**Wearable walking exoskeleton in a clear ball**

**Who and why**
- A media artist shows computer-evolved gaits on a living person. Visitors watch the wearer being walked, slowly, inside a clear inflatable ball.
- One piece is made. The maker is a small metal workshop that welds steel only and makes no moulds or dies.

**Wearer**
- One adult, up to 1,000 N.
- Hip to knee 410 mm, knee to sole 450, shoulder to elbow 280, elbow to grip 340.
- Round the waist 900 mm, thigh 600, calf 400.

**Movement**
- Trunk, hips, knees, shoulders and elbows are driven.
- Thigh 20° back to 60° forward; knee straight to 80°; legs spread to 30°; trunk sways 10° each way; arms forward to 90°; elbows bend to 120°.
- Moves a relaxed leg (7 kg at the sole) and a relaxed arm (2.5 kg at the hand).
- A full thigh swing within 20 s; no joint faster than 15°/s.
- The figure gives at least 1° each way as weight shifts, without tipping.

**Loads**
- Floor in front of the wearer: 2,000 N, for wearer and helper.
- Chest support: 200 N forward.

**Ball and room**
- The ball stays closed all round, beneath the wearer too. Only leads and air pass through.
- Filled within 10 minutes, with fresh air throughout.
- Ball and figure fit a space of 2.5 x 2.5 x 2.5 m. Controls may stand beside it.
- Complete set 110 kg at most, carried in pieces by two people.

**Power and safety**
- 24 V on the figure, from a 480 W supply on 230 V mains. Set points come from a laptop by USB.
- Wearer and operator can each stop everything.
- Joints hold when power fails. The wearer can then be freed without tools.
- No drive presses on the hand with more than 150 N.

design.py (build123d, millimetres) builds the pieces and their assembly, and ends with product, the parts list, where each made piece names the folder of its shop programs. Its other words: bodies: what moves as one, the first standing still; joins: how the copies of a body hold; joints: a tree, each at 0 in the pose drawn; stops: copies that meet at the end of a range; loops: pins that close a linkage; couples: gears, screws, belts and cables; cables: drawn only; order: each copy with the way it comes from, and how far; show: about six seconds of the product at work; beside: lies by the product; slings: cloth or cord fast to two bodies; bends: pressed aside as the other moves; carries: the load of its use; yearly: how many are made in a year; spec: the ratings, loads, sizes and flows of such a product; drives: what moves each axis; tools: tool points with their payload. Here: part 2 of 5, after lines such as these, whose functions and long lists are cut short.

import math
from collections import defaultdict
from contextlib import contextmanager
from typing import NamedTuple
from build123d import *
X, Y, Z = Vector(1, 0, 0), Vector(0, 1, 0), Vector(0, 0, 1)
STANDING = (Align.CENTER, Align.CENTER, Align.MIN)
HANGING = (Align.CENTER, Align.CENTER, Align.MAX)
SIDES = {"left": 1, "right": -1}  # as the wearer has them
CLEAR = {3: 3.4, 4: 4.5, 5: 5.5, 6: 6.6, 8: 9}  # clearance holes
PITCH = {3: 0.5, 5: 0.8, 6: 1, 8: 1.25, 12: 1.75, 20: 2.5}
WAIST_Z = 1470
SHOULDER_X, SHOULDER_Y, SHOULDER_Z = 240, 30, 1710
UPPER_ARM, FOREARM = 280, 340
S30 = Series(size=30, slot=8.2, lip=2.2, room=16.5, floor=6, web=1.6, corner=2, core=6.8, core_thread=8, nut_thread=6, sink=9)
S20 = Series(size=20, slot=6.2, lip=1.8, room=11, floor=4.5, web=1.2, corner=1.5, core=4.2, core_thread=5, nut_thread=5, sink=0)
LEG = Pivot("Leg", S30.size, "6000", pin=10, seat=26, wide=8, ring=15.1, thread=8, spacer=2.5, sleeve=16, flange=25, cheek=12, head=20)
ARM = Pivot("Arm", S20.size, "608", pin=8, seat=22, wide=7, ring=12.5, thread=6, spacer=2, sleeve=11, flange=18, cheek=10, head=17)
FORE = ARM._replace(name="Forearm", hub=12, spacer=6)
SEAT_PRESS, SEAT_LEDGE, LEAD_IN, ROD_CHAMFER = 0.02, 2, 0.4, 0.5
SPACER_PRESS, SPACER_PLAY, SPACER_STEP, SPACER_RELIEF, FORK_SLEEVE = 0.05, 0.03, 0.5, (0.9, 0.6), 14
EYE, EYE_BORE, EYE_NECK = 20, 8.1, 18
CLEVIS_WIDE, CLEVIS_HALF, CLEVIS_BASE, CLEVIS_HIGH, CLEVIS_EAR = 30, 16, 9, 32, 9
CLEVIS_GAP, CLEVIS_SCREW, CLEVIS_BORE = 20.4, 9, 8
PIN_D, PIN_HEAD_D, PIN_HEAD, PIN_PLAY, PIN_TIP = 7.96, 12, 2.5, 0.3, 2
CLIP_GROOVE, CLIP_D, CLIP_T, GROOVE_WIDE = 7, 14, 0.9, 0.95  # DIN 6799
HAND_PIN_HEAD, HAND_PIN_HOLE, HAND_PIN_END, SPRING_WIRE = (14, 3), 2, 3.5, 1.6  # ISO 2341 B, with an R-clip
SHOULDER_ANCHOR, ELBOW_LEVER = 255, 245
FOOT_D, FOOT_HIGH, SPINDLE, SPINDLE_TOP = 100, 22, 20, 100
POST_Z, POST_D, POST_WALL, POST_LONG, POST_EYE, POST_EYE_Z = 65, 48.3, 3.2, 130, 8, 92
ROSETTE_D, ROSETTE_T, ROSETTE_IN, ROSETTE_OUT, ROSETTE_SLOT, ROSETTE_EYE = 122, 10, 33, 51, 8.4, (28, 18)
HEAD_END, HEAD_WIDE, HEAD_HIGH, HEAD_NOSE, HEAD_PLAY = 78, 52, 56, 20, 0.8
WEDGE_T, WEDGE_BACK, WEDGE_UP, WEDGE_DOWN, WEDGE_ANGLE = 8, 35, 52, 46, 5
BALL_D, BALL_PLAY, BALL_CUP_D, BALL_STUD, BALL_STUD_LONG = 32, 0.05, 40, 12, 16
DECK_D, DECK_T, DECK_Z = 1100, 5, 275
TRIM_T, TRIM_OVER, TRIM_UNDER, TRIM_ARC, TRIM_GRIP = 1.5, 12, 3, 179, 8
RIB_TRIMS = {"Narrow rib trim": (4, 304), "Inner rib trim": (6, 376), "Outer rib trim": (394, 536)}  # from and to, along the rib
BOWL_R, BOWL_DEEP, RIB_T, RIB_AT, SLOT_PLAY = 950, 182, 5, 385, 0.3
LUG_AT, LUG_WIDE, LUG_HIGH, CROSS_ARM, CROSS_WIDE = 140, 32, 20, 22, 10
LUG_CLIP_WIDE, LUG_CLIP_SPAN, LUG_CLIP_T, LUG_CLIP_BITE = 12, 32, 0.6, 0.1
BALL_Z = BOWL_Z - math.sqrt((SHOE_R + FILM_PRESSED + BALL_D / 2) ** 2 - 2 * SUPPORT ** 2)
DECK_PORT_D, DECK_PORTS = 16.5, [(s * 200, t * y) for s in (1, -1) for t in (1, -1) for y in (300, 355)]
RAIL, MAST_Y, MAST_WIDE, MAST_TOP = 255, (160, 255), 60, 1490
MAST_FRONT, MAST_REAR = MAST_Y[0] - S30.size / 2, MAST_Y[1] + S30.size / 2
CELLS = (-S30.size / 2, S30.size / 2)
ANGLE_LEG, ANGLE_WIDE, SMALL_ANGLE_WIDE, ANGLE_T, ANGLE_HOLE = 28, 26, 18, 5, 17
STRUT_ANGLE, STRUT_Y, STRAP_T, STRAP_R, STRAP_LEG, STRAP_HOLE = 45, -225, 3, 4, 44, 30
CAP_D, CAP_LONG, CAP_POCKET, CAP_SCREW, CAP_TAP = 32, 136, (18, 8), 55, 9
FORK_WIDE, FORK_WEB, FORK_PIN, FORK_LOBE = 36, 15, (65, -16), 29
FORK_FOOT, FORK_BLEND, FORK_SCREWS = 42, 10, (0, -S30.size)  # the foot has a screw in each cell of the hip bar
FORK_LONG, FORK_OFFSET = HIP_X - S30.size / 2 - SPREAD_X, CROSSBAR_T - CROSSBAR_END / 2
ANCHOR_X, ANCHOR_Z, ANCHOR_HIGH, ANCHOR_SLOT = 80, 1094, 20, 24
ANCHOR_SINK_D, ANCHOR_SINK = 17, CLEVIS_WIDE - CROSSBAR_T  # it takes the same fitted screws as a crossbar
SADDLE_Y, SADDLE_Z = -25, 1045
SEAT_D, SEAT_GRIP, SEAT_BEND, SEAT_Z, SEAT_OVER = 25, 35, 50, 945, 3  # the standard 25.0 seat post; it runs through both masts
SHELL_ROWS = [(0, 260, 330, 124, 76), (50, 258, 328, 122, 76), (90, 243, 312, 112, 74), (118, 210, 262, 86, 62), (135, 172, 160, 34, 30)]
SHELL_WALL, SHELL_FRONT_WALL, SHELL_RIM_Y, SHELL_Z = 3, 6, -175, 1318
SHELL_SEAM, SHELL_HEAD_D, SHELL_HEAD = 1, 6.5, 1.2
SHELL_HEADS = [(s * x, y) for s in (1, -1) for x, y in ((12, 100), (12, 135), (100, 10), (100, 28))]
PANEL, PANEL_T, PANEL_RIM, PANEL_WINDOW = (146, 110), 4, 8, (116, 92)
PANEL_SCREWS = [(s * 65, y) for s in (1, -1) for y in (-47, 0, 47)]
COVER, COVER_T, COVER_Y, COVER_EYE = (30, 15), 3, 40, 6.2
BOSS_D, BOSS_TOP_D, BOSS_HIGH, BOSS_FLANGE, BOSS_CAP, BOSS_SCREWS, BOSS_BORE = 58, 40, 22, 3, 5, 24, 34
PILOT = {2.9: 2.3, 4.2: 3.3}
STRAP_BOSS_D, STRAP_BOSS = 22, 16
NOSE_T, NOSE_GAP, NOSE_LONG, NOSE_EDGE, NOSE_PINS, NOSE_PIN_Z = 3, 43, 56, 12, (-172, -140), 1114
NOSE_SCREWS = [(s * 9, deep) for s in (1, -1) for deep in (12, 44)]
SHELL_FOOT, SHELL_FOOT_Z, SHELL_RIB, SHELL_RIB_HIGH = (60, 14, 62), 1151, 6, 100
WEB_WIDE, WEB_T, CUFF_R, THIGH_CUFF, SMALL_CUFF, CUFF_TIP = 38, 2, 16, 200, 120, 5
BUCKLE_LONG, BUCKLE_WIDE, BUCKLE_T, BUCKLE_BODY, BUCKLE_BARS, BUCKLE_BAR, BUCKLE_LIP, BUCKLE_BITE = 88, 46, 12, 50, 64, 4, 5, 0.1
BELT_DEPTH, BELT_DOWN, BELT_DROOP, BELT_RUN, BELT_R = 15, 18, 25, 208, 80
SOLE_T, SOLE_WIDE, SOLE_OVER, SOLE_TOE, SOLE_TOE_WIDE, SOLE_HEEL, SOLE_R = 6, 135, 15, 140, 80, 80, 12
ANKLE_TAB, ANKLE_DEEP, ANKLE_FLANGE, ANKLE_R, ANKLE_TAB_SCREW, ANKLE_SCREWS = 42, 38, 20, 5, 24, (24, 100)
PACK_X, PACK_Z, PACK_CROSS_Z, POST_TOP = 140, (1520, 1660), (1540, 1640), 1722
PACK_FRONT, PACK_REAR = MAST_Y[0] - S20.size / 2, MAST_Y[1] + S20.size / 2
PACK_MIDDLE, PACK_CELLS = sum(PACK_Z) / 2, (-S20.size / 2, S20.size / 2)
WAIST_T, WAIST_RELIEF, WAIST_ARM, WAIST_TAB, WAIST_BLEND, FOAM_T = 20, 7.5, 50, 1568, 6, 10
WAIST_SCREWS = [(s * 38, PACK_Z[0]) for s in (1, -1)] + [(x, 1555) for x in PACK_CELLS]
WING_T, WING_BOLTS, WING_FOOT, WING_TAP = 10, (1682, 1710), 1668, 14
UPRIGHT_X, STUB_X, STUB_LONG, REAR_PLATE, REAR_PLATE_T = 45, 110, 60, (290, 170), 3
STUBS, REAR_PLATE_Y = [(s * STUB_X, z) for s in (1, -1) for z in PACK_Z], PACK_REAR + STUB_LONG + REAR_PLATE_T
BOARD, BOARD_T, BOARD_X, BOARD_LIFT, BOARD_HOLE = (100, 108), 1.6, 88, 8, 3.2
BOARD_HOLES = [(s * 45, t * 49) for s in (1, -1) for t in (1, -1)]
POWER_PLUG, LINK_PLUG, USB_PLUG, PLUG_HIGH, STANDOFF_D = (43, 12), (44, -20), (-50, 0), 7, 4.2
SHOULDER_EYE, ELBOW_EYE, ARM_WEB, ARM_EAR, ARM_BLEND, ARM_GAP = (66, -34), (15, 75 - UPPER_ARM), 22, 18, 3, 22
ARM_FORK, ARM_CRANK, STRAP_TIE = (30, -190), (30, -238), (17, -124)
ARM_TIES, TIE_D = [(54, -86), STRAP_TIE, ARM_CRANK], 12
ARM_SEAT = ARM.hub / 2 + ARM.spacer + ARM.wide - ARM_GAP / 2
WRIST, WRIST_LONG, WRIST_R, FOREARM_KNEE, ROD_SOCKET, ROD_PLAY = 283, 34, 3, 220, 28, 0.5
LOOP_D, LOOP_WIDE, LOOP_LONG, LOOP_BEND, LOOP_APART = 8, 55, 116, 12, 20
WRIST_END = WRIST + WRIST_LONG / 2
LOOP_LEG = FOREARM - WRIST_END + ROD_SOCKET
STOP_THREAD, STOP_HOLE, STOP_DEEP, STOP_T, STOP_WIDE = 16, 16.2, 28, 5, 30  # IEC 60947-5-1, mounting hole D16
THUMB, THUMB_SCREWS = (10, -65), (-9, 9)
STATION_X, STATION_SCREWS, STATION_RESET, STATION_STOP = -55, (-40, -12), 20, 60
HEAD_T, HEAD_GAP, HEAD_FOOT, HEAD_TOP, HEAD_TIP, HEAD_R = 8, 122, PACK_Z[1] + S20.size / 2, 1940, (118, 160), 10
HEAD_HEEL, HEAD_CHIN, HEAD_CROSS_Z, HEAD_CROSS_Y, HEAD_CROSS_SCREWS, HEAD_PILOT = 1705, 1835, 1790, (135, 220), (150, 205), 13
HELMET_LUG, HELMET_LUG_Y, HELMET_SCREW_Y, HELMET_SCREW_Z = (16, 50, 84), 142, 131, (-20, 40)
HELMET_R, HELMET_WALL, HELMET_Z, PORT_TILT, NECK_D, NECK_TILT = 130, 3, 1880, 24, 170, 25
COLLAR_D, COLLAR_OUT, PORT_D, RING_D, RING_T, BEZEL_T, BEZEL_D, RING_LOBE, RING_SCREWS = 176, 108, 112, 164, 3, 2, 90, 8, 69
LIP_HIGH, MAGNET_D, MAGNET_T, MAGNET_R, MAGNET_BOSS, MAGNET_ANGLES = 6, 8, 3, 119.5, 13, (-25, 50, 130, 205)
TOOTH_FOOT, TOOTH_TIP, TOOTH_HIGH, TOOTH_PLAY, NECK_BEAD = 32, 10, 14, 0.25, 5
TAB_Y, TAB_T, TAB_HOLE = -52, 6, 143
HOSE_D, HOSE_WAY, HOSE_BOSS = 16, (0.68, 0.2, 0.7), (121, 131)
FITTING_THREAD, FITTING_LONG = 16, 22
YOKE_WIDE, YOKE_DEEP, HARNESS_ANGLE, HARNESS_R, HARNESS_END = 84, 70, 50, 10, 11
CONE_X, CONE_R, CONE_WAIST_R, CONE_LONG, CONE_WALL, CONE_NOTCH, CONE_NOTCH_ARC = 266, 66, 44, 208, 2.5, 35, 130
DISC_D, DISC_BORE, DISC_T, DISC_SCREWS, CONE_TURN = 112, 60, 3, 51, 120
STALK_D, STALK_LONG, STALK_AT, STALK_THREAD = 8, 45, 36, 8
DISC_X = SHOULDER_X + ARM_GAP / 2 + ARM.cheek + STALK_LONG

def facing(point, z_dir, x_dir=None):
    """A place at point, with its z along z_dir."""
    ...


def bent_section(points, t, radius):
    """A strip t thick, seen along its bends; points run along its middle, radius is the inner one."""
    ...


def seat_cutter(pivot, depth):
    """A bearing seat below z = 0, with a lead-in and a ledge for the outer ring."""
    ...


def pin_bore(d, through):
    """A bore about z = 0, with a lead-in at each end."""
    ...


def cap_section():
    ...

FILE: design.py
def make_crossbar_cap():
    """Half-round bar; y = 0 lies on a crossbar, over its screws' heads. The wearer's back leans on the front one."""
    with BuildPart() as part:
        extrude(cap_section(), CAP_LONG / 2, both=True)
        with Locations(*[facing(Z * z, Y) for z in CELLS]):
            Cylinder(CAP_POCKET[0] / 2, CAP_POCKET[1], align=STANDING, mode=Mode.SUBTRACT)
            with Locations(Z * CAP_POCKET[1]):  # the drill's point
                Cone(CAP_POCKET[0] / 2, 0, 0.3 * CAP_POCKET[0], align=STANDING, mode=Mode.SUBTRACT)
        with Locations(*[facing(Z * s * CAP_SCREW, Y) for s in (1, -1)]):
            Cylinder(5 / 2, CAP_TAP, align=STANDING, mode=Mode.SUBTRACT)
            Cylinder((5 - PITCH[5]) / 2, CAP_TAP + 3, align=STANDING, mode=Mode.SUBTRACT)
    return part.part


def fork_outline():
    half = S30.size / 2
    with BuildSketch() as outline:
        Polygon((-half, half), (-half, 3 - half), (FORK_PIN[0], -FORK_LOBE), (FORK_LONG - FORK_WEB, -FORK_FOOT), (FORK_LONG, -FORK_FOOT), (FORK_LONG, half), align=None)
        fillet([v for v in outline.vertices() if 0 < v.X < FORK_LONG - 1], FORK_BLEND)
        fillet(outline.vertices().group_by(Axis.X)[0], 13)
    return outline.sketch


def make_spread_fork():
    """Straddles a crossbar's end at the origin; the second bore takes the actuator's pin."""
    seat, bore = pin_bore(FORK_SLEEVE, FORK_WIDE), pin_bore(CLEVIS_BORE, FORK_WIDE)
    with BuildPart() as part:
        extrude(fork_outline(), FORK_WIDE / 2, dir=(0, 0, 1), both=True)
        with BuildSketch(Plane.XZ):
            with Locations((FORK_LONG - FORK_WEB, 0)):
                SlotOverall(2 * FORK_LONG, CLEVIS_GAP, align=(Align.MAX, Align.CENTER))
        extrude(amount=FORK_FOOT, both=True, mode=Mode.SUBTRACT)
        add(seat, mode=Mode.SUBTRACT)
        with Locations(FORK_PIN):
            add(bore, mode=Mode.SUBTRACT)
        with Locations(*[facing((FORK_LONG, y, 0), X) for y in FORK_SCREWS]):
            Cylinder(8 / 2, FORK_WEB + 3, align=HANGING, mode=Mode.SUBTRACT)
    return part.part


def anchor_outline():
    with BuildSketch() as outline:
        SlotCenterToCenter(2 * ANCHOR_X, ANCHOR_HIGH)
    return outline.sketch


def make_spread_anchor():
    """Takes the rear eyes of both spread actuators. Two fitted screws keep it from rocking when only one of them pushes."""
    bore = pin_bore(CLEVIS_BORE, CLEVIS_WIDE)
    with BuildPart() as part:
        extrude(anchor_outline(), CLEVIS_WIDE / 2, both=True)
        with BuildSketch(Plane.XZ):
            with Locations((ANCHOR_X, 0), (-ANCHOR_X, 0)):
                SlotOverall(2 * ANCHOR_SLOT, CLEVIS_GAP)
        extrude(amount=ANCHOR_HIGH, both=True, mode=Mode.SUBTRACT)
        with Locations((ANCHOR_X, 0), (-ANCHOR_X, 0)):
            add(bore, mode=Mode.SUBTRACT)
        with Locations(*[(x, 0, CLEVIS_WIDE / 2) for x in CELLS]):
            CounterBoreHole(LEG.pin / 2, ANCHOR_SINK_D / 2, ANCHOR_SINK)
    return part.part


WAIST_EDGE = PACK_Z[0] - S20.size / 2 - WAIST_Z - 8
WAIST_SEAT = LEG.spacer + LEG.wide + PACK_FRONT - MAST_FRONT - WAIST_RELIEF


def waist_outline():
    with BuildSketch() as outline:
        Circle(LEG.head)
        Rectangle(2 * LEG.head, WAIST_TAB - WAIST_Z, align=(Align.CENTER, Align.MIN))
        with Locations((0, PACK_Z[0] - WAIST_Z)):
            Rectangle(2 * WAIST_ARM, S20.size + 8)
        fillet([v for v in outline.vertices() if v.Y > 1], WAIST_BLEND + 0.5)
    return outline.sketch


def make_waist_plate():
    """z = 0 lies on the shoulder frame; the relieved head hangs beside a mast and carries a bearing."""
    seat = seat_cutter(LEG, WAIST_SEAT)
    with BuildPart() as part:
        extrude(waist_outline(), -WAIST_T)
        with Locations((0, WAIST_EDGE)):
            Box(3 * WAIST_ARM, 2 * WAIST_EDGE, WAIST_RELIEF, align=(Align.CENTER, Align.MAX, Align.MAX), mode=Mode.SUBTRACT)
        with Locations((0, 0, -WAIST_RELIEF)):
            add(seat, mode=Mode.SUBTRACT)
        with Locations(*[(x, z - WAIST_Z) for x, z in WAIST_SCREWS]):
            Cylinder(CLEAR[5] / 2, WAIST_T, align=HANGING, mode=Mode.SUBTRACT)
    return part.part


def make_waist_pad():
    """Covers the front waist plate, and stands above its screws' heads."""
    with BuildPart() as part:
        with BuildSketch():
            add(waist_outline())
            Circle(LEG.seat / 2 - 2 * SEAT_LEDGE, mode=Mode.SUBTRACT)
            with Locations(*[(x, z - WAIST_Z) for x, z in WAIST_SCREWS]):
                Circle(5, mode=Mode.SUBTRACT)
        extrude(amount=FOAM_T)
    return part.part


WING_REACH = SHOULDER_X - S20.size / 2 - PACK_X


def make_shoulder_wing():
    """Reaches from a post of the shoulder frame (x = 0) to the shoulder bar (y = 0)."""
    half, foot = S20.size / 2, WING_FOOT - SHOULDER_Z
    with BuildPart() as part:
        with BuildSketch() as outline:
            Polygon((-half, foot), (2 * half, foot), (WING_REACH, -half - 2), (WING_REACH, half + 2), (-half, half + 2), align=None)
            fillet(outline.vertices(), 2)
            with Locations(*[(0, z - SHOULDER_Z) for z in WING_BOLTS]):
                Circle(5 / 2, mode=Mode.SUBTRACT)
        extrude(amount=WING_T)
        with Locations(facing((WING_REACH, 0, WING_T / 2), X)):
            Cylinder(5 / 2, WING_TAP, align=HANGING, mode=Mode.SUBTRACT)
            Cylinder((5 - PITCH[5]) / 2, WING_TAP + 3, align=HANGING, mode=Mode.SUBTRACT)
    return part.part


def make_sole():
    """The shank stands on the origin, and the wearer's foot toward +x. The ankle plate's tab comes up through the slot."""
    edge = S30.size / 2
    outer, inner = -edge - SOLE_OVER, SOLE_WIDE - edge
    with BuildPart() as part:
        with BuildSketch() as outline:
            Polygon((outer, SOLE_HEEL), (outer, -2 * edge), (inner - SOLE_TOE_WIDE, -SOLE_TOE), (inner, -SOLE_TOE), (inner, SOLE_HEEL), align=None)
            fillet(outline.vertices(), SOLE_R)
            Circle(CLEAR[8] / 2, mode=Mode.SUBTRACT)
            with Locations((0, -edge - STRAP_T / 2)):
                Rectangle(S30.size + 2, STRAP_T + 2, mode=Mode.SUBTRACT)
        extrude(amount=SOLE_T)
    return part.part


ANKLE_HOLES = [(0, ANKLE_TAB_SCREW), *[(x, -SOLE_T - S30.size / 2) for x in ANKLE_SCREWS]]
ANKLE_FOOT = -SOLE_T - ANKLE_DEEP


def ankle_face(foot, hand):
    """The tab and the plate below it, down to foot. The sole's top is on y = 0."""
    edge = S30.size / 2
    corners = [(-edge, foot), (SOLE_WIDE - edge, foot), (SOLE_WIDE - edge, -SOLE_T), (edge, -SOLE_T), (edge, ANKLE_TAB), (-edge, ANKLE_TAB)]
    with BuildSketch() as face:
        Polygon(*[(hand * x, y) for x, y in corners[::hand]], align=None)
        fillet(face.vertices().group_by(Axis.Y)[-1], ANKLE_R)
        with Locations(*[(hand * x, y) for x, y in ANKLE_HOLES]):
            Circle(CLEAR[6] / 2, mode=Mode.SUBTRACT)
    return face.sketch


def make_ankle_plate(hand):
    """z = 0 lies on the front of shank and sole bar, which runs toward hand x; the flange is turned forward."""
    t, root = STRAP_T, ANKLE_FOOT + STRAP_T + STRAP_R
    with BuildPart() as part:
        extrude(ankle_face(root, hand), t)
        with BuildSketch(Plane.YZ.offset(-hand * S30.size / 2)):
            add(bent_section([(root + 1, t / 2), (ANKLE_FOOT + t / 2, t / 2), (ANKLE_FOOT + t / 2, ANKLE_FLANGE)], t, STRAP_R))
        extrude(amount=SOLE_WIDE, dir=X * hand)
    return part.part


def make_left_ankle_plate():
    return make_ankle_plate(-SIDES["left"])


def make_right_ankle_plate():
    return make_ankle_plate(-SIDES["right"])


# ---------------------------------------------------------------- Arms

ARM_AXES, STALKS = [(0, 0), (0, -UPPER_ARM)], [(0, s * STALK_AT) for s in (1, -1)]
ARM_WEBS = {ARM_WEB: [STALKS, (STALKS[1], ARM_FORK), (SHOULDER_EYE, ARM_FORK), (ARM_FORK, ARM_CRANK), (ARM_CRANK, ARM_AXES[1])],
            ARM_EAR: [(ELBOW_EYE, (ARM_FORK[0], ELBOW_EYE[1]))]}


def kinks(outline):
    """The vertices at which a sketch's edges meet at an angle."""
    ends = [(edge @ t, edge % t) for edge in outline.edges() for t in (0, 1)]
    return [v for v in outline.vertices() if Vector.cross(*[way for at, way in ends if (at - Vector(v)).length < 0.001]).length > 0.01]


def make_arm_plate(hand):
    """One of an upper arm's two plates, with a bearing at shoulder and elbow. It forks and is cranked to clear both actuators' gearboxes."""
    seat = seat_cutter(ARM, ARM_SEAT)
    with BuildPart() as part:
        with BuildSketch() as outline:
            for wide, webs in ARM_WEBS.items():
                for start, end in webs:
                    run = Vector(end) - Vector(start)
                    with Locations(facing(Vector(start) + run / 2, Z, run)):
                        SlotCenterToCenter(run.length, wide)
            with Locations(*ARM_AXES):
                Circle(ARM.head)
            fillet(kinks(outline), ARM_BLEND)
            for d, spots in ((CLEVIS_BORE, (SHOULDER_EYE, ELBOW_EYE)), (CLEAR[5], ARM_TIES), (5, STALKS)):
                with Locations(*spots):
                    Circle(d / 2, mode=Mode.SUBTRACT)
        extrude(amount=ARM.cheek)
        with Locations(*[facing((x, y, ARM.cheek * (hand < 0)), Z * -hand) for x, y in ARM_AXES]):
            add(seat, mode=Mode.SUBTRACT)
    return part.part


def make_left_arm_plate():
    return make_arm_plate(SIDES["left"])


def make_right_arm_plate():
    return make_arm_plate(SIDES["right"])


def make_arm_tie():
    """A rod between an upper arm's plates, tapped through."""
    with BuildPart() as part:
        Cylinder(TIE_D / 2, ARM_GAP, align=STANDING)
        Cylinder(5 / 2, ARM_GAP, align=STANDING, mode=Mode.SUBTRACT)
    return part.part


ROD_MOUTHS = [(s * LOOP_APART / 2, -WRIST_END, FORE.hub / 2) for s in (1, -1)]
FOREARM_HOLES = [(ARM_WEB, s * CLEVIS_SCREW - ELBOW_LEVER, FORE.hub / 2) for s in (1, -1)]


def make_forearm_plate():
    """The elbow is at the origin. The hand loop's two legs slide into its end, to suit the wearer, and a set screw holds each."""
    half, neck = ARM_WEB / 2, WRIST_LONG - WRIST_END
    with BuildPart() as part:
        with BuildSketch() as outline:
            Polygon((-half, 0), (0, -FOREARM_KNEE), (0, neck), (-ARM_WEB, neck), (-ARM_WEB, -WRIST_END), (ARM_WEB, -WRIST_END), (ARM_WEB, -FOREARM_KNEE), (half, 0), align=None)
            Circle(FORE.head)
            fillet(kinks(outline), WRIST_R)
            Circle(FORE.sleeve / 2, mode=Mode.SUBTRACT)
            with Locations(*[(0, -WRIST - at) for at in THUMB_SCREWS]):
                Circle(5 / 2, mode=Mode.SUBTRACT)
        extrude(amount=FORE.hub)
        with Locations(*[facing(at, Y) for at in ROD_MOUTHS]):
            Cylinder((LOOP_D + ROD_PLAY) / 2, ROD_SOCKET, align=STANDING, mode=Mode.SUBTRACT)
        with Locations(*[facing((s * ARM_WEB, -WRIST, FORE.hub / 2), X * s) for s in (1, -1)]):
            Cylinder(5 / 2, ARM_WEB - LOOP_APART / 2, align=HANGING, mode=Mode.SUBTRACT)
        with Locations(*[facing(at, X) for at in FOREARM_HOLES]):
            Cylinder(CLEAR[5] / 2, ARM_WEB, align=HANGING, mode=Mode.SUBTRACT)
    return part.part


def make_hand_loop():
    """One rod: a rectangle on z = 0, whose side at +x is the grip, and two legs that run back into the forearm."""
    half = [(0, LOOP_APART / 2, LOOP_LEG), (0, LOOP_APART / 2, 0), (0, LOOP_LONG / 2, 0), (LOOP_WIDE, LOOP_LONG / 2, 0)]
    with BuildPart() as part:
        with BuildLine() as path:
            FilletPolyline(*half, *[(x, -y, z) for x, y, z in half[::-1]], radius=LOOP_BEND)
        with BuildSketch(Plane(half[0])):
            Circle(LOOP_D / 2)
        sweep(path=path.line)
        chamfer(part.edges().group_by(Axis.Z)[-1], ROD_CHAMFER)
    return part.part


# ---------------------------------------------------------------- Seat, straps and electrics

SEAT_DROP, SEAT_REACH = SADDLE_Z + SEAT_GRIP - SEAT_Z, MAST_REAR + SEAT_OVER - SADDLE_Y


def make_seat_post():
    """A rod with one bend. It starts in the saddle's clamp; a bolt through each mast keeps it from turning."""
    with BuildPart() as part:
        with BuildLine() as path:
            FilletPolyline((0, 0, 0), (0, 0, -SEAT_DROP), (0, SEAT_REACH, -SEAT_DROP), radius=SEAT_BEND)
        with BuildSketch():
            Circle(SEAT_D / 2)
        sweep(path=path.line)
        chamfer(part.faces().filter_by(GeomType.PLANE).edges(), ROD_CHAMFER)
        with Locations(*[facing((0, y - SADDLE_Y, -SEAT_DROP), X) for y in MAST_Y]):
            Cylinder(CLEAR[8] / 2, 2 * SEAT_D, mode=Mode.SUBTRACT)
    return part.part


NOSE_EYES = [(SHELL_RIM_Y - y, SHELL_FOOT_Z - NOSE_PIN_Z) for y in NOSE_PINS]


def nose_ear():
    """Seen from the side: x runs forward from the shell's rim, and y down from its foot."""
    (front, down), (rear, _), root = *NOSE_EYES, 2 * NOSE_T
    with BuildSketch() as ear:
        Polygon((0, root), (NOSE_LONG, root), (NOSE_LONG, root + NOSE_EDGE), (front + NOSE_EDGE, down + NOSE_EDGE),
                (rear - NOSE_EDGE, down + NOSE_EDGE), (rear - NOSE_EDGE, down - NOSE_EDGE), (0, root + NOSE_EDGE / 2), align=None)
        fillet([v for v in ear.vertices() if v.Y > root + 1], NOSE_EDGE / 2)
        with Locations(*NOSE_EYES):
            Circle(EYE_BORE / 2, mode=Mode.SUBTRACT)
    return ear.sketch


def make_nose_bracket():
    """A U whose back lies on the shell's foot, z = 0. Its ears reach down and back to the saddle's nose."""
    t, half = NOSE_T, (NOSE_GAP + NOSE_T) / 2
    with BuildPart() as part:
        with BuildSketch(Plane.YZ):
            add(bent_section([(-half, 2 * t + 1), (-half, t / 2), (half, t / 2), (half, 2 * t + 1)], t, t))
        extrude(amount=NOSE_LONG, dir=X)
        with BuildSketch(*[Plane.XZ.offset(s * half) for s in (1, -1)]):
            add(nose_ear())
        extrude(amount=t / 2, both=True)
        with Locations(*[(deep, x) for x, deep in NOSE_SCREWS]):
            Cylinder(CLEAR[5] / 2, t, align=STANDING, mode=Mode.SUBTRACT)
    return part.part


class Fold(NamedTuple):
    """A straight run of webbing, and the turn after it: toward +z at first if positive, round an inner radius."""
    run: float
    angle: float = 0
    radius: float = 0


def strap_side(folds):
    """Webbing seen from its edge. It lies on z = 0 at its screw, and leaves along x."""
    with BuildSketch() as side:
        with BuildLine():
            at, way = Vector(0, WEB_T / 2), X
            for run, angle, radius in folds:
                at = Line(at, at + way * run) @ 1
                if angle:
                    turn = JernArc(at, way, radius + WEB_T / 2, angle)
                    at, way = turn @ 1, turn % 1
        trace(line_width=WEB_T)
    return Plane.XZ * side.sketch


TAIL_GAP = BUCKLE_BAR + WEB_T


def cuff_folds(back):
    """Half a cuff, from its screw."""
    front = (back - BUCKLE_BARS) / 2
    return [Fold(back / 2, 180, CUFF_R), Fold(front, -180, BUCKLE_BAR / 2), Fold(front, -180, CUFF_R + TAIL_GAP), Fold(CUFF_TIP)]


def make_cuff(back):
    """A slack loop of webbing, screwed to a bar at the origin. With its tails let out it closes round 720 (thigh) or 480."""
    side = strap_side(cuff_folds(back))
    with BuildPart() as part:
        extrude(side, WEB_WIDE / 2, both=True)
        mirror(about=Plane.YZ)
        Cylinder(CLEAR[6] / 2, WEB_T, align=STANDING, mode=Mode.SUBTRACT)
    return part.part


def make_thigh_cuff():
    return make_cuff(THIGH_CUFF)


def make_small_cuff():
    return make_cuff(SMALL_CUFF)


def make_strap(folds):
    """Screwed on at the origin, half its width from its end."""
    side = strap_side(folds)
    with BuildPart() as part:
        extrude(side, WEB_WIDE / 2, both=True)
        Box(WEB_WIDE / 2, WEB_WIDE, WEB_T, align=(Align.MAX, Align.CENTER, Align.MIN))
        Cylinder(CLEAR[5] / 2, WEB_T, align=STANDING, mode=Mode.SUBTRACT)
    return part.part


BELT_X = SHELL_ROWS[0][1] / 2 + 1 + WEB_T
BELT_BACK = BELT_X - WEB_T - BELT_R - BUCKLE_BARS / 2
BELT_FOLDS = [Fold(BELT_RUN, 90, BELT_R), Fold(BELT_BACK, -180, BUCKLE_BAR / 2), Fold(BELT_BACK, -90, BELT_R + TAIL_GAP), Fold(CUFF_TIP)]
CHEST_STRAP_FOLDS = [Fold(25, 30, 30), Fold(15, -60, 45), Fold(40, 55, 45), Fold(15, -35, 40), Fold(60, 180, BUCKLE_BAR / 2), Fold(54, -35, 20), Fold(30)]
ARM_STRAP_FOLDS = [Fold(52, 40, 20), Fold(18, -62, 30), Fold(12, 32, 30), Fold(34, 180, BUCKLE_BAR / 2), Fold(26, -45, 12), Fold(12)]


def make_belt():
    """The pair runs from the chest shell round the wearer's back: 780 as it hangs, 1020 with the tails let out."""
    return make_strap(BELT_FOLDS)


def make_chest_strap():
    """The pair hangs open from the shoulder frame. Buckled over the chest, it makes the trunk, not the neck, follow the waist."""
    return make_strap(CHEST_STRAP_FOLDS)


def make_arm_strap():
    """The pair hangs open from an upper arm, and buckles round 300 to 480."""
    return make_strap(ARM_STRAP_FOLDS)


HARNESS_TURN, HARNESS_DROP = math.radians(HARNESS_ANGLE), HELMET_Z - TAB_HOLE - WAIST_Z
HARNESS_OUT, HARNESS_BEND = TAB_Y - SHELL_RIM_Y - WEB_T, 2 * HARNESS_R + WEB_T
HARNESS_SLANT = (HARNESS_OUT - HARNESS_BEND * (1 - math.cos(HARNESS_TURN))) / math.sin(HARNESS_TURN)
HARNESS_FOOT = HARNESS_DROP - YOKE_DEEP - 2 - HARNESS_BEND * math.sin(HARNESS_TURN) - HARNESS_SLANT * math.cos(HARNESS_TURN)
HARNESS_FOLDS = [Fold(YOKE_DEEP + 2, HARNESS_ANGLE, HARNESS_R), Fold(HARNESS_SLANT, -HARNESS_ANGLE, HARNESS_R), Fold(HARNESS_FOOT + HARNESS_END)]
YOKE = [(YOKE_DEEP, WEB_WIDE / 2), (0, YOKE_WIDE / 2), (-HARNESS_END, YOKE_WIDE / 2)]


def make_harness():
    """Tethers the helmet's front to the top of the chest shell, where it swivels on the waist's axis."""
    side = strap_side(HARNESS_FOLDS)
    with BuildPart() as part:
        extrude(side, WEB_WIDE / 2, both=True)
        with BuildSketch():
            Polygon(*YOKE, *[(x, -y) for x, y in YOKE[::-1]], align=None)
        extrude(amount=WEB_T)
        with Locations((0, 0, 0), (HARNESS_DROP, 0, HARNESS_OUT)):
            Cylinder(CLEAR[5] / 2, WEB_T, align=STANDING, mode=Mode.SUBTRACT)
    return part.part


STANDOFFS = [(s * BOARD_X + x, PACK_MIDDLE + y) for s in (1, -1) for x, y in BOARD_HOLES]


def make_rear_plate():
    """Stands off behind the shoulder frame, and carries both driver boards on its front."""
    with BuildPart() as part:
        with BuildSketch():
            RectangleRounded(*REAR_PLATE, 4)
            with Locations(*[(x, z - PACK_MIDDLE) for x, z in STUBS]):
                Circle(CLEAR[5] / 2, mode=Mode.SUBTRACT)
            with Locations(*[(x, z - PACK_MIDDLE) for x, z in STANDOFFS]):
                Circle(STANDOFF_D / 2, mode=Mode.SUBTRACT)
        extrude(amount=REAR_PLATE_T)
    return part.part


def make_stop_bracket():
    """Screwed to the inside of the right forearm's end, about the origin; x runs toward the hand."""
    (x, y), half, root = THUMB, STOP_WIDE / 2, WRIST_LONG / 2
    with BuildPart() as part:
        with BuildSketch() as outline:
            Polygon((root, ARM_WEB / 2), (-root, ARM_WEB / 2), (-root, -ARM_WEB), (x - half, y - half), (x + half, y - half), (x + half, y), (root, -ARM_WEB), align=None)
            fillet(outline.vertices(), 6)
            with Locations(*[(at, 0) for at in THUMB_SCREWS]):
                Circle(CLEAR[5] / 2, mode=Mode.SUBTRACT)
            with Locations(THUMB):
                Circle(STOP_HOLE / 2, mode=Mode.SUBTRACT)
        extrude(amount=STOP_T)
    return part.part


def make_station_plate():
    """Screwed under the tripod's tray, whose edge is at x = 0; it carries the operator's two buttons."""
    start, end = STATION_SCREWS[0] - STOP_WIDE / 2, STATION_STOP + STOP_WIDE / 2
    with BuildPart() as part:
        with BuildSketch():
            with Locations(((start + end) / 2, 0)):
                RectangleRounded(end - start, STOP_WIDE, 8)
            with Locations(*[(at, 0) for at in STATION_SCREWS]):
                Circle(CLEAR[5] / 2, mode=Mode.SUBTRACT)
            with Locations((STATION_RESET, 0), (STATION_STOP, 0)):
                Circle(STOP_HOLE / 2, mode=Mode.SUBTRACT)
        extrude(amount=STOP_T)
    return part.part


def make_driver_board():
    with BuildPart() as part:
        with BuildSketch():
            Rectangle(*BOARD)
            with Locations(*BOARD_HOLES):
                Circle(BOARD_HOLE / 2, mode=Mode.SUBTRACT)
        extrude(amount=BOARD_T)
    return part.part


# ---------------------------------------------------------------- Helmet, chest shell and cones

HELMET_SCREWS = [facing((s * HEAD_GAP / 2, HELMET_SCREW_Y, z), X * s) for s in (1, -1) for z in HELMET_SCREW_Z]
RING_HOLES = [(RING_SCREWS * math.cos(math.radians(a)), RING_SCREWS * math.sin(math.radians(a))) for a in (30, 150, 270)]
PORT = Rot(90 + PORT_TILT, 0, 0)  # the helmet's pieces have the port along z
UPRIGHT = PORT.inverse()
HOSE_WAYS = [Vector(s * HOSE_WAY[0], *HOSE_WAY[1:]).normalized() for s in (1, -1)]
NECK = UPRIGHT * Rot(180 + NECK_TILT, 0, 0)
MAGNETS = [Rot(0, 0, a) * Pos(MAGNET_R, 0, LIP_HIGH) for a in MAGNET_ANGLES]
MAGNET_SEAT = MAGNET_D + 0.2


HEAD_SIDE_HOLES = {CLEAR[6]: [(y, HEAD_FOOT + ANGLE_HOLE - HELMET_Z) for y in MAST_Y], CLEAR[4]: [(HELMET_SCREW_Y, z) for z in HELMET_SCREW_Z],
                   CLEAR[3]: [(y, HEAD_CROSS_Z - HELMET_Z) for y in HEAD_CROSS_SCREWS]}


def head_side_outline():
    """Seen from the side: x is to the rear, and y is up from the helmet's middle."""
    corners = [(PACK_FRONT, HEAD_FOOT), (PACK_REAR, HEAD_FOOT), (PACK_REAR, HEAD_HEEL), (HEAD_TIP[1], HEAD_TOP), (HEAD_TIP[0], HEAD_TOP), (HEAD_TIP[0], HEAD_CHIN)]
    with BuildSketch() as outline:
        Polygon(*[(y, z - HELMET_Z) for y, z in corners], align=None)
        fillet(outline.vertices().sort_by(Axis.Y)[2:], HEAD_R)
    return outline.sketch


def make_head_side_plate():
    """The pair stands on edge on the shoulder frame, and holds the helmet between its tips."""
    with BuildPart() as part:
        with BuildSketch():
            add(head_side_outline())
            for d, spots in HEAD_SIDE_HOLES.items():
                with Locations(*spots):
                    Circle(d / 2, mode=Mode.SUBTRACT)
        extrude(amount=HEAD_T)
    return part.part


def head_cross_outline():
    with BuildSketch() as outline:
        with Locations((0, sum(HEAD_CROSS_Y) / 2)):
            RectangleRounded(HEAD_GAP, HEAD_CROSS_Y[1] - HEAD_CROSS_Y[0], 2)
    return outline.sketch

def make_head_cross_piece():
    with BuildPart() as part:
        extrude(head_cross_outline(), HEAD_T)
        with Locations(*[facing((s * HEAD_GAP / 2, y, HEAD_T / 2), X * s) for s in (1, -1) for y in HEAD_CROSS_SCREWS]):
            Cylinder(PILOT[2.9] / 2, HEAD_PILOT, align=HANGING, mode=Mode.SUBTRACT)
    return part.part


def helmet_teeth(play):
    """A tapered tooth at each side of the parting: it turns the front half into its place, and keeps it there."""
    with BuildPart() as teeth:
        with BuildSketch(Plane.YZ):
            Polygon((-TOOTH_FOOT / 2 - play, 0), (TOOTH_FOOT / 2 + play, 0), (TOOTH_TIP / 2 + play, TOOTH_HIGH + 2 * play), (-TOOTH_TIP / 2 - play, TOOTH_HIGH + 2 * play), align=None)
        extrude(amount=HELMET_R + 1, both=True)
        Cylinder(HELMET_R - HELMET_WALL - 3, 3 * TOOTH_HIGH, mode=Mode.SUBTRACT)
    return teeth.part


def neck_bead(keep):
    """One half of the round rim of the neck opening."""
    radius = NECK_D / 2 + NECK_BEAD - 1
    with BuildPart() as bead:
        with Locations(NECK * Pos(0, 0, math.sqrt((HELMET_R - HELMET_WALL / 2) ** 2 - radius ** 2))):
            Torus(radius, NECK_BEAD)
        split(bisect_by=Plane.XY, keep=keep)
    return bead.part


def make_helmet_front():
    """Held by four magnets: it lifts off, with half the neck, to let the head in and out."""
    inner, notches, bead = HELMET_R - HELMET_WALL, helmet_teeth(TOOTH_PLAY), neck_bead(Keep.TOP)
    with BuildPart() as part:
        Sphere(HELMET_R, arc_size1=0, align=STANDING)
        with Locations((0, 0, COLLAR_OUT)):
            Cylinder(COLLAR_D / 2, COLLAR_OUT / 4, align=HANGING)
            Cylinder(HELMET_R, HELMET_R, align=STANDING, mode=Mode.SUBTRACT)
        fillet(part.edges().filter_by(GeomType.CIRCLE).group_by(Axis.Z)[-1], 4)
        with BuildSketch(Plane.XZ):
            Circle(inner)
            with Locations((0, -1)):
                Rectangle(HELMET_R, COLLAR_OUT - 7, align=Align.MIN, mode=Mode.INTERSECT)
            Rectangle(PORT_D / 2, HELMET_R, align=Align.MIN)
        revolve(axis=Axis.Z, mode=Mode.SUBTRACT)
        with Locations(NECK):
            Cylinder(NECK_D / 2, HELMET_R + 1, align=STANDING, mode=Mode.SUBTRACT)
        add(bead)
        add(notches, mode=Mode.SUBTRACT)
        with Locations(UPRIGHT * Pos(0, TAB_Y + TAB_T / 2, -TAB_HOLE - 11)):
            Box(WEB_WIDE - 8, TAB_T, TAB_HOLE + 11 - 116, align=STANDING)
        with Locations(UPRIGHT * facing((0, TAB_Y, -TAB_HOLE), Y)):
            Cylinder(CLEAR[5] / 2, TAB_T, align=STANDING, mode=Mode.SUBTRACT)
        with Locations(*[(x, y, COLLAR_OUT) for x, y in RING_HOLES]):
            Cylinder(PILOT[2.9] / 2, 12, align=HANGING, mode=Mode.SUBTRACT)
        with Locations(*MAGNETS):
            Cylinder(MAGNET_BOSS / 2, 2 * MAGNET_T, align=STANDING)
            Box(inner + 1 - MAGNET_R, MAGNET_BOSS, 2 * MAGNET_T, align=(Align.MIN, Align.CENTER, Align.MIN))
            Cylinder(MAGNET_SEAT / 2, MAGNET_T, align=STANDING, mode=Mode.SUBTRACT)
    return part.part


def make_helmet_back():
    """Its lip and two teeth place the front half; two lugs behind are screwed to the head frame."""
    inner, (lug_t, *lug) = HELMET_R - HELMET_WALL, HELMET_LUG
    teeth, bead = helmet_teeth(0), neck_bead(Keep.BOTTOM)
    with BuildPart() as part:
        Sphere(HELMET_R, arc_size1=0, align=STANDING)
        add(teeth, mode=Mode.INTERSECT)
        Sphere(HELMET_R, arc_size2=0, align=HANGING)
        with BuildSketch(*[Plane(UPRIGHT * facing(X * s * (HEAD_GAP - lug_t) / 2, X, Y)) for s in (1, -1)]):
            with Locations((HELMET_LUG_Y, sum(HELMET_SCREW_Z) / 2)):
                RectangleRounded(*lug, HEAD_R, align=(Align.MAX, Align.CENTER))
        extrude(amount=lug_t / 2, both=True)
        Sphere(inner, arc_size2=0, align=HANGING, mode=Mode.SUBTRACT)
        with BuildSketch(Plane.XZ):
            Polygon((inner + 1, -10), (inner + 1, 0), (inner - 0.5, 0), (inner - 0.5, LIP_HIGH), (inner - 3, LIP_HIGH), (inner - 3, -5), align=None)
        revolve(axis=Axis.Z)
        with Locations((0, -HELMET_R)):
            Box(NECK_D + 5 * NECK_BEAD, HELMET_R, LIP_HIGH, align=STANDING, mode=Mode.SUBTRACT)
        with Locations(*MAGNETS):
            Cylinder(MAGNET_BOSS / 2, 3 * MAGNET_T, align=HANGING)
            Cylinder(MAGNET_SEAT / 2, MAGNET_T, align=HANGING, mode=Mode.SUBTRACT)
        with Locations(NECK):
            Cylinder(NECK_D / 2, HELMET_R + 1, align=STANDING, mode=Mode.SUBTRACT)
        add(bead)
        with Locations(*[UPRIGHT * facing(way * HOSE_BOSS[0], way) for way in HOSE_WAYS]):
            Cylinder(FITTING_THREAD + 1, HOSE_BOSS[1] - HOSE_BOSS[0], align=STANDING)
            Cylinder(DECK_PORT_D / 2, HOSE_BOSS[1] - HOSE_BOSS[0], align=STANDING, mode=Mode.SUBTRACT)
        with Locations(*[UPRIGHT * screw for screw in HELMET_SCREWS]):
            Cylinder(PILOT[4.2] / 2, lug_t, align=HANGING, mode=Mode.SUBTRACT)
    return part.part


def make_port_ring():
    with BuildPart() as part:
        with BuildSketch():
            Circle(RING_D / 2)
            Circle(PORT_D / 2, mode=Mode.SUBTRACT)
            with PolarLocations(PORT_D / 2 + 1, 6):
                Circle(RING_LOBE)
            with Locations(*RING_HOLES):
                Circle(CLEAR[3] / 2, mode=Mode.SUBTRACT)
        extrude(amount=RING_T)
    return part.part


def make_port_bezel():
    with BuildPart() as part:
        with BuildSketch():
            Circle(RING_D / 2 - 1)
            Circle(BEZEL_D / 2, mode=Mode.SUBTRACT)
            with Locations(*RING_HOLES):
                Circle(CLEAR[3] / 2, mode=Mode.SUBTRACT)
        extrude(amount=BEZEL_T)
    return part.part


def shell_section(depth, wide, high, upper, lower):
    with BuildSketch(Plane.XY.offset(depth)) as section:
        Rectangle(wide, high)
        fillet(section.vertices().group_by(Axis.Y)[-1], upper)
        fillet(section.vertices().group_by(Axis.Y)[0], lower)
    return section.sketch


SHELL_FACE = SHELL_ROWS[-1][0] + PANEL_T
SHELL_HALF, SHELL_BOTTOM = SHELL_ROWS[0][1] / 2, -SHELL_ROWS[0][2] / 2
BOSS_HOLES = [(s * BOSS_SCREWS, t * BOSS_SCREWS) for s in (1, -1) for t in (1, -1)]


def make_chest_shell():
    """The rim lies on z = 0, and y is up. It stands on a foot in its lower wall, which two ribs tie to its front."""
    w, front = SHELL_WALL, SHELL_ROWS[-1][0]
    rows = [(depth - sink, wide - 2 * w, high - 2 * w, upper - w, lower - w) for (depth, wide, high, upper, lower), sink in zip(SHELL_ROWS, (1, 0.5, 1, 2, SHELL_FRONT_WALL))]
    foot, boss = SHELL_FOOT_Z - SHELL_Z, WAIST_Z - SHELL_Z
    with BuildPart() as room:
        loft([shell_section(*row) for row in rows])
        with BuildSketch(*[Plane.YZ.offset(s * (SHELL_FOOT[0] / 2 - SHELL_RIB)) for s in (1, -1)]):
            Polygon((foot, 0), (foot + SHELL_FOOT[1], 0), (foot + SHELL_RIB_HIGH, front), (foot, front), align=None)
        extrude(amount=SHELL_RIB / 2, both=True, mode=Mode.SUBTRACT)
        with Locations((0, boss)):  # a pad and a rib tie the harness's boss to the crown
            for wide, deep in ((2 * SHELL_HALF, STRAP_BOSS), (SHELL_RIB, front)):
                Box(wide, -SHELL_BOTTOM - boss, deep, align=(Align.CENTER, Align.MIN, Align.MIN), mode=Mode.SUBTRACT)
    with BuildPart() as seam:
        Box(SHELL_SEAM, -3 * SHELL_BOTTOM, front, align=STANDING)
        loft([shell_section(depth - SHELL_SEAM / 2, wide - SHELL_SEAM, high - SHELL_SEAM, upper, lower) for depth, wide, high, upper, lower in SHELL_ROWS], mode=Mode.SUBTRACT)
    with BuildPart() as part:
        dome = loft([shell_section(*row) for row in SHELL_ROWS])
        with Locations(*[facing(*dome.find_intersection_points(Axis((x, y, 2 * front), -Z))[0]) for x, y in SHELL_HEADS]):
            Cylinder(SHELL_HEAD_D / 2, 2 * SHELL_HEAD)
            Cylinder(SHELL_HEAD_D / 5, 2 * SHELL_HEAD, align=STANDING, mode=Mode.SUBTRACT)
        add(room.part, mode=Mode.SUBTRACT)
        add(seam.part, mode=Mode.SUBTRACT)
        with BuildSketch(Plane.XY.offset(front)):
            RectangleRounded(PANEL[0] + 2 * PANEL_RIM, PANEL[1] + 2 * PANEL_RIM, 10)
        extrude(amount=2 * PANEL_T)
        fillet(part.edges().group_by(Axis.Z)[-1], 3)
        with BuildSketch(Plane.XY.offset(SHELL_FACE)):
            RectangleRounded(PANEL[0] + 1, PANEL[1] + 1, 3)
        extrude(amount=PANEL_T, mode=Mode.SUBTRACT)
        with BuildSketch(Plane.XY.offset(SHELL_FACE)):
            RectangleRounded(*PANEL_WINDOW, 6)
            with Locations(*PANEL_SCREWS):
                Circle(PILOT[2.9] / 2)
        extrude(amount=-3 * PANEL_T, mode=Mode.SUBTRACT)
        with Locations((0, foot)):
            Box(*SHELL_FOOT, align=(Align.CENTER, Align.MIN, Align.MIN))
        with Locations(*[facing((x, foot, deep), Y) for x, deep in NOSE_SCREWS]):
            Cylinder(CLEAR[5] / 2, SHELL_FOOT[1], align=STANDING, mode=Mode.SUBTRACT)
        with Locations((0, boss)):
            Cylinder(STRAP_BOSS_D / 2, STRAP_BOSS, align=STANDING)
            Cylinder(PILOT[4.2] / 2, STRAP_BOSS - 3, align=STANDING, mode=Mode.SUBTRACT)
        with Locations(*[facing((s * (SHELL_HALF + 1), -BELT_DOWN, BELT_DEPTH), X * s) for s in (1, -1)]):
            Cylinder(STRAP_BOSS_D / 2, 2 * w, align=HANGING)
            Cylinder(CLEAR[5] / 2, 2 * w, align=HANGING, mode=Mode.SUBTRACT)
    return part.part


def make_chest_panel():
    with BuildPart() as part:
        with BuildSketch():
            RectangleRounded(*PANEL, 3)
            Circle(BOSS_BORE / 2, mode=Mode.SUBTRACT)
            with Locations((0, COVER_Y)):
                Circle(COVER_EYE / 2, mode=Mode.SUBTRACT)
            with Locations(*PANEL_SCREWS):
                Circle(CLEAR[3] / 2, mode=Mode.SUBTRACT)
            with Locations(*BOSS_HOLES):
                Circle(CLEAR[3] / 2, mode=Mode.SUBTRACT)
        extrude(amount=PANEL_T)
    return part.part


def make_panel_cover():
    with BuildPart() as part:
        with BuildSketch():
            RectangleRounded(*COVER, 2)
            Circle(COVER_EYE / 2, mode=Mode.SUBTRACT)
        extrude(amount=COVER_T)
    return part.part


def make_hose_boss():
    with BuildPart() as part:
        with BuildSketch():
            Circle(BOSS_D / 2)
            with PolarLocations(BOSS_SCREWS * math.sqrt(2) - 5, 4, start_angle=45):
                SlotCenterToCenter(10, 9)
            with Locations(*BOSS_HOLES):
                Circle(CLEAR[3] / 2, mode=Mode.SUBTRACT)
        extrude(amount=BOSS_FLANGE)
        with Locations((0, 0, BOSS_FLANGE)):
            Cone(BOSS_D / 2 - 1, BOSS_TOP_D / 2, BOSS_HIGH - BOSS_FLANGE, align=STANDING)
        fillet(part.edges().group_by(Axis.Z)[-1], 3)
        Cylinder(BOSS_BORE / 2, BOSS_HIGH - BOSS_CAP, align=STANDING, mode=Mode.SUBTRACT)
        Cylinder(DECK_PORT_D / 2, BOSS_HIGH, align=STANDING, mode=Mode.SUBTRACT)
    return part.part


DISC_HOLES = [(DISC_SCREWS * math.cos(math.radians(a)), DISC_SCREWS * math.sin(math.radians(a))) for a in (60, 180, 300)]
CONE_LEDGE = DISC_X + DISC_T - CONE_X


def make_shoulder_cone():
    """The notch, toward +x, clears the shoulder actuator; the ledge inside is screwed to the disc."""
    tip = 1.5
    with BuildPart() as part:
        with BuildSketch(Plane.XZ):
            with BuildLine():
                ThreePointArc((CONE_R, 0), (CONE_WAIST_R, CONE_LONG / 2), (tip, CONE_LONG))
                Polyline((tip, CONE_LONG), (0, CONE_LONG), (0, CONE_LONG - 3 * CONE_WALL))
                ThreePointArc((0, CONE_LONG - 3 * CONE_WALL), (CONE_WAIST_R - CONE_WALL - 0.2, CONE_LONG / 2), (CONE_R - CONE_WALL, 0))
                Line((CONE_R - CONE_WALL, 0), (CONE_R, 0))
            make_face()
            Polygon((DISC_SCREWS - 6, CONE_LEDGE), (DISC_D / 2 + 2.5, CONE_LEDGE), (DISC_D / 2 + 0.5, CONE_LEDGE + 9), (DISC_SCREWS - 6, CONE_LEDGE + 9), align=None)
        revolve(axis=Axis.Z)
        Cylinder(2 * CONE_R, CONE_NOTCH, arc_size=CONE_NOTCH_ARC, rotation=(0, 0, -CONE_NOTCH_ARC / 2), align=None, mode=Mode.SUBTRACT)
        with Locations(*[(x, y, CONE_LEDGE) for x, y in DISC_HOLES]):
            Cylinder(PILOT[2.9] / 2, 9, align=STANDING, mode=Mode.SUBTRACT)
    return part.part


def make_shoulder_disc():
    """An open ring on two stalks; x runs down the arm."""
    with BuildPart() as part:
        with BuildSketch():
            Circle(DISC_D / 2)
            Circle(DISC_BORE / 2, mode=Mode.SUBTRACT)
            with Locations((STALK_AT, 0), (-STALK_AT, 0)):
                Circle(CLEAR[5] / 2, mode=Mode.SUBTRACT)
            with Locations(*DISC_HOLES):
                Circle(CLEAR[3] / 2, mode=Mode.SUBTRACT)
        extrude(amount=DISC_T)
    return part.part


# ---------------------------------------------------------------- Bought parts

CAP_HEAD = {5: 8.5, 6: 10, 8: 13}
BUTTON_HEAD = {3: 5.7, 5: 9.5, 6: 10.5, 8: 14}
HEX_KEY = {3: 2, 5: 4, 6: 5, 8: 6}
PAN_HEAD = {2.9: (5.5, 2.4), 4.2: (8, 3.5)}
NUTS = {3: (5.5, 2.4, 2.4), 5: (8, 4.7, 6.2), 6: (10, 5.2, 7), 8: (13, 6.8, 9.2), 16: (24, 8, 8), 20: (30, 10, 10)}
WASHER_M5 = (5.3, 10, 1)  # ISO 7089
LARGE_WASHERS = {5: (5.3, 15, 1.2), 6: (6.4, 18, 1.6), 8: (8.4, 24, 2)}  # ISO 7093


def hexagon(across_flats):
    with BuildSketch() as sketch:
        RegularPolygon(across_flats / 2, 6, major_radius=False)
    return sketch.sketch


def make_cap_screw(d, length):
    with BuildPart() as part:
        Cylinder(CAP_HEAD[d] / 2, d, align=STANDING)
        Cylinder(d / 2, length, align=HANGING)
        extrude(Pos(0, 0, d) * hexagon(HEX_KEY[d]), -0.55 * d, mode=Mode.SUBTRACT)
    return part.part


def make_button_screw(d, length):
    high = 0.55 * d
    with BuildPart() as part:
        Cone(BUTTON_HEAD[d] / 2, BUTTON_HEAD[d] / 3.4, high, align=STANDING)
        Cylinder(d / 2, length, align=HANGING)
        extrude(Pos(0, 0, high) * hexagon(max(HEX_KEY[d] - 1, 2)), -0.6 * high, mode=Mode.SUBTRACT)
    return part.part


def make_tapping_screw(d, length):
    with BuildPart() as part:
        Cylinder(PAN_HEAD[d][0] / 2, PAN_HEAD[d][1], align=STANDING)
        Cylinder(d / 2, length, align=HANGING)
    return part.part


def make_set_screw(d, length):
    with BuildPart() as part:
        Cylinder(d / 2, length, align=HANGING)
        extrude(hexagon(d / 2), -0.6 * d, mode=Mode.SUBTRACT)
    return part.part


def make_nut(d):
    flats, high, overall = NUTS[d]
    with BuildPart() as part:
        extrude(hexagon(flats), high)
        Cylinder(0.47 * flats, overall, align=STANDING)
        Cylinder(d / 2, overall, align=STANDING, mode=Mode.SUBTRACT)
    return part.part


def make_ring(bore, outside, high):
    """A washer, a shim, a stand-off or a bearing's inner ring."""
    with BuildPart() as part:
        Cylinder(outside / 2, high, align=STANDING)
        Cylinder(bore / 2, high, align=STANDING, mode=Mode.SUBTRACT)
    return part.part


def make_outer_ring(pivot):
    """With the balls and the sunken seals."""
    with BuildPart() as part:
        Cylinder(pivot.seat / 2, pivot.wide, align=STANDING)
        Cylinder(pivot.ring / 2 + 0.3, pivot.wide, align=STANDING, mode=Mode.SUBTRACT)
        with Locations((0, 0, 0), (0, 0, pivot.wide)):
            Cylinder(pivot.seat / 2 - SEAT_LEDGE, 0.8, mode=Mode.SUBTRACT)
    return part.part


SHOULDER_SCREWS = {"Leg pivot screw": (LEG, 50), "Waist pivot screw": (LEG, 40), "Fork pivot screw": (LEG, 35), "Crossbar screw": (LEG, 50), "Arm pivot screw": (ARM, 35)}
SHOULDER_HEAD = {10: (16, 7, 5, 13), 8: (13, 5.5, 4, 11)}  # ISO 7379: head, its height, key, thread length


def make_shoulder_screw(name):
    pivot, length = SHOULDER_SCREWS[name]
    head, high, key, thread = SHOULDER_HEAD[pivot.pin]
    with BuildPart() as part:
        Cylinder(head / 2, high, align=STANDING)
        Cylinder(pivot.pin / 2 - 0.01, length, align=HANGING)
        Cylinder(pivot.thread / 2, length + thread, align=HANGING)
        extrude(Pos(0, 0, high) * hexagon(key), -0.6 * high, mode=Mode.SUBTRACT)
    return part.part


def make_clip():
    """DIN 6799; its mouth looks along +x."""
    with BuildPart() as part:
        with BuildSketch():
            Circle(CLIP_D / 2)
            Circle(CLIP_GROOVE / 2, mode=Mode.SUBTRACT)
            Rectangle(CLIP_D, 0.84 * CLIP_GROOVE, align=(Align.MIN, Align.CENTER), mode=Mode.SUBTRACT)
        extrude(amount=CLIP_T)
    return part.part


HAND_PINS = {"Release pin": (CLEVIS_WIDE, 35), "Nose pin": (NOSE_GAP + 2 * NOSE_T, 55)}  # grip and length


def make_hand_pin(name):
    """Its head stands on z = 0; the hole behind the work takes an R-clip."""
    long = HAND_PINS[name][1]
    with BuildPart() as part:
        Cylinder(PIN_D / 2, long, align=HANGING)
        chamfer(part.edges().sort_by(Axis.Z)[0], 1)
        Cylinder(HAND_PIN_HEAD[0] / 2, HAND_PIN_HEAD[1], align=STANDING)
        with Locations(facing(Z * (HAND_PIN_END - long), X)):
            Cylinder(HAND_PIN_HOLE / 2, 2 * PIN_D, mode=Mode.SUBTRACT)
    return part.part


def make_r_clip():
    """Its straight leg lies along x, through a pin at the origin; the wavy leg is drawn a little into the pin."""
    with BuildPart() as part:
        with BuildLine() as wire:
            FilletPolyline((-10, 0), (20, 0), (20, 8), (13, 8), (6.5, 2.2), (0, 5.2), (-6.5, 2.2), (-11, 6), radius=2.5)
        with BuildSketch(Plane.YZ.offset(-10)):
            Circle(SPRING_WIRE / 2)
        sweep(path=wire.line)
    return part.part


def make_deck_trim():
    """Grips the rim of a deck half, and keeps it off the film. Its middle is on +x."""
    rim, top = DECK_D / 2, DECK_T + TRIM_T
    with BuildPart() as part:
        with BuildSketch(Plane.XZ.rotated((0, 0, -TRIM_ARC / 2))):
            Polygon((rim - TRIM_UNDER, -TRIM_T), (rim + TRIM_T, -TRIM_T), (rim + TRIM_T, top), (rim - TRIM_OVER, top),
                    (rim - TRIM_OVER, DECK_T), (rim, DECK_T), (rim, 0), (rim - TRIM_UNDER, 0), align=None)
        revolve(axis=Axis.Z, revolution_arc=TRIM_ARC)
    return part.part


def make_rib_trim(name):
    """Grips a rib's curved edge between two crossings, or beyond the last one, and keeps it off the film. The rib hangs from y = 0, about z = 0."""
    edge, half = math.sqrt(BOWL_R ** 2 - RIB_AT ** 2 * (name == "Narrow rib trim")), RIB_T / 2
    start, end = (math.degrees(math.asin(at / edge)) for at in RIB_TRIMS[name])
    with BuildPart() as part:
        with BuildSketch(Plane(Y * (BOWL_R - BOWL_DEEP), -Y.rotate(Axis.Z, start), -X.rotate(Axis.Z, start))) as section:
            with Locations((edge - TRIM_GRIP, 0)):
                Rectangle(TRIM_GRIP + TRIM_T, 2 * (half + TRIM_T), align=(Align.MIN, Align.CENTER))
                fillet(section.vertices().group_by(Axis.X)[-1], half)
                Rectangle(TRIM_GRIP, RIB_T, align=(Align.MIN, Align.CENTER), mode=Mode.SUBTRACT)
        revolve(axis=Axis(Y * (BOWL_R - BOWL_DEEP), Z), revolution_arc=end - start)
    return part.part


def make_lug_clip():
    """Pushed over a lug until its feet lie on the deck, z = 0. Its jaws are drawn a little into the lug."""
    t = LUG_CLIP_T
    side = [(LUG_CLIP_SPAN / 2, t / 2), (RIB_T + 3, t / 2), ((RIB_T + t) / 2 - LUG_CLIP_BITE, 5), ((RIB_T + t) / 2 - LUG_CLIP_BITE, 10), (RIB_T, LUG_HIGH - DECK_T + 2)]
    with BuildPart() as part:
        with BuildSketch(Plane.YZ):
            add(bent_section(side + [(-y, z) for y, z in side[::-1]], t, 1))
        extrude(amount=LUG_CLIP_WIDE / 2, both=True)
    return part.part


def make_magnet():
    with BuildPart() as part:
        Cylinder(MAGNET_D / 2, MAGNET_T, align=STANDING)
    return part.part


def slot_nut_deep(series):
    return series.size / 2 - series.floor - 1


def make_slot_nut(series):
    """z = 0 is the profile's face, and the slot runs along x."""
    neck, wing, deep = series.slot / 2 - 0.15, series.room / 2 - 0.4, slot_nut_deep(series)
    knee = series.size / 2 - series.room / 2 - series.web
    side = [(series.floor - series.web + 0.6, -deep), (wing, -knee), (wing, -series.lip), (neck, -series.lip), (neck, -0.5)]
    with BuildPart() as part:
        with BuildSketch(Plane.YZ):
            Polygon(*side, *[(-x, y) for x, y in side[::-1]], align=None)
        extrude(amount=series.size / 4, both=True)
        Cylinder(series.nut_thread / 2, deep, align=HANGING, mode=Mode.SUBTRACT)
    return part.part


def make_corner_bracket(wide):
    """The legs lie on x = 0 and y = 0, between two ribs."""
    rib = 3
    with BuildPart() as part:
        with BuildSketch():
            Polygon((0, 0), (ANGLE_LEG, 0), (ANGLE_LEG, ANGLE_T), (ANGLE_T, ANGLE_LEG), (0, ANGLE_LEG), align=None)
        extrude(amount=wide / 2, both=True)
        with Locations((ANGLE_T, ANGLE_T)):
            Box(ANGLE_LEG, ANGLE_LEG, wide - 2 * rib, align=(Align.MIN, Align.MIN, Align.CENTER), mode=Mode.SUBTRACT)
        with Locations(facing(X * ANGLE_HOLE, Y), facing(Y * ANGLE_HOLE, X)):
            Cylinder(CLEAR[6] / 2, ANGLE_T, align=STANDING, mode=Mode.SUBTRACT)
    return part.part


def make_levelling_foot():
    with BuildPart() as part:
        with BuildSketch(Plane.XZ):
            Polygon((0, 0), (FOOT_D / 2, 0), (FOOT_D / 2, 5), (FOOT_D / 2 - 10, 12), (SPINDLE * 0.8, FOOT_HIGH), (SPINDLE / 2, FOOT_HIGH), (SPINDLE / 2, SPINDLE_TOP), (0, SPINDLE_TOP), align=None)
        revolve(axis=Axis.Z)
        extrude(Pos(0, 0, FOOT_HIGH) * hexagon(24), 10)
    return part.part


def make_ball_unit():
    """The cup, with its bed of small balls as one seat"""
    centre = BALL_Z - POST_Z - POST_LONG
    with BuildPart() as part:
        Cylinder(BALL_CUP_D / 2, centre + 3, align=STANDING)
        fillet(part.edges().filter_by(GeomType.CIRCLE), 2.5)
        with Locations((0, 0, centre)):
            Sphere(BALL_D / 2 + BALL_PLAY, mode=Mode.SUBTRACT)
        Cylinder(BALL_STUD / 2, BALL_STUD_LONG, align=HANGING)
    return part.part


def make_load_ball():
    with BuildPart() as part:
        Sphere(BALL_D / 2)
    return part.part


def make_ledger_head():
    """The post's axis is z; the mouth takes the rosette, and the wedge drops through both jaws."""
    side = [(POST_D / 2, HEAD_NOSE / 2), (ROSETTE_D / 2, HEAD_WIDE / 2), (HEAD_END, HEAD_WIDE / 2)]
    with BuildPart() as part:
        with BuildSketch():
            Polygon(*[(x, -y) for x, y in side], *side[::-1], align=None)
        extrude(amount=HEAD_HIGH / 2, both=True)
        fillet([e for e in part.edges() if abs(e.center().Z) > HEAD_HIGH / 2 - 0.1 and abs(e.center().Y) > 1], 5)
        with Locations((0, 0, ROSETTE_T / 2)):
            Box(ROSETTE_D + 4, ROSETTE_D, ROSETTE_T + HEAD_PLAY, align=HANGING, mode=Mode.SUBTRACT)
        with Locations((WEDGE_BACK, 0)):
            Box(ROSETTE_OUT + 4 - WEDGE_BACK, WEDGE_T + 0.3, HEAD_HIGH, align=(Align.MIN, Align.CENTER, Align.CENTER), mode=Mode.SUBTRACT)
    return part.part


def make_wedge():
    """Its back bears on the ledger head and its slope on the rosette, which draws the head against the post."""
    # Hammered in, it locks by friction; the rivet that keeps it in its head is left off
    slope = math.tan(math.radians(WEDGE_ANGLE))
    edge = lambda z: ROSETTE_OUT + (z - ROSETTE_T / 2) * slope
    with BuildPart() as part:
        with BuildSketch() as outline:
            Polygon((WEDGE_BACK, -WEDGE_DOWN), (edge(-WEDGE_DOWN), -WEDGE_DOWN), (edge(WEDGE_UP), WEDGE_UP), (WEDGE_BACK, WEDGE_UP), align=None)
            fillet(outline.vertices(), 3)
        extrude(amount=WEDGE_T)
    return part.part


def rod_eye(length):
    """An eye about x at the origin, on a shank along +z."""
    with BuildPart() as eye:
        Cylinder(EYE / 2, length + EYE / 2, align=STANDING)
        Cylinder(EYE / 2, EYE, rotation=(0, 90, 0))
        Cylinder(EYE_BORE / 2, EYE + 2, rotation=(0, 90, 0), mode=Mode.SUBTRACT)
    return eye.part
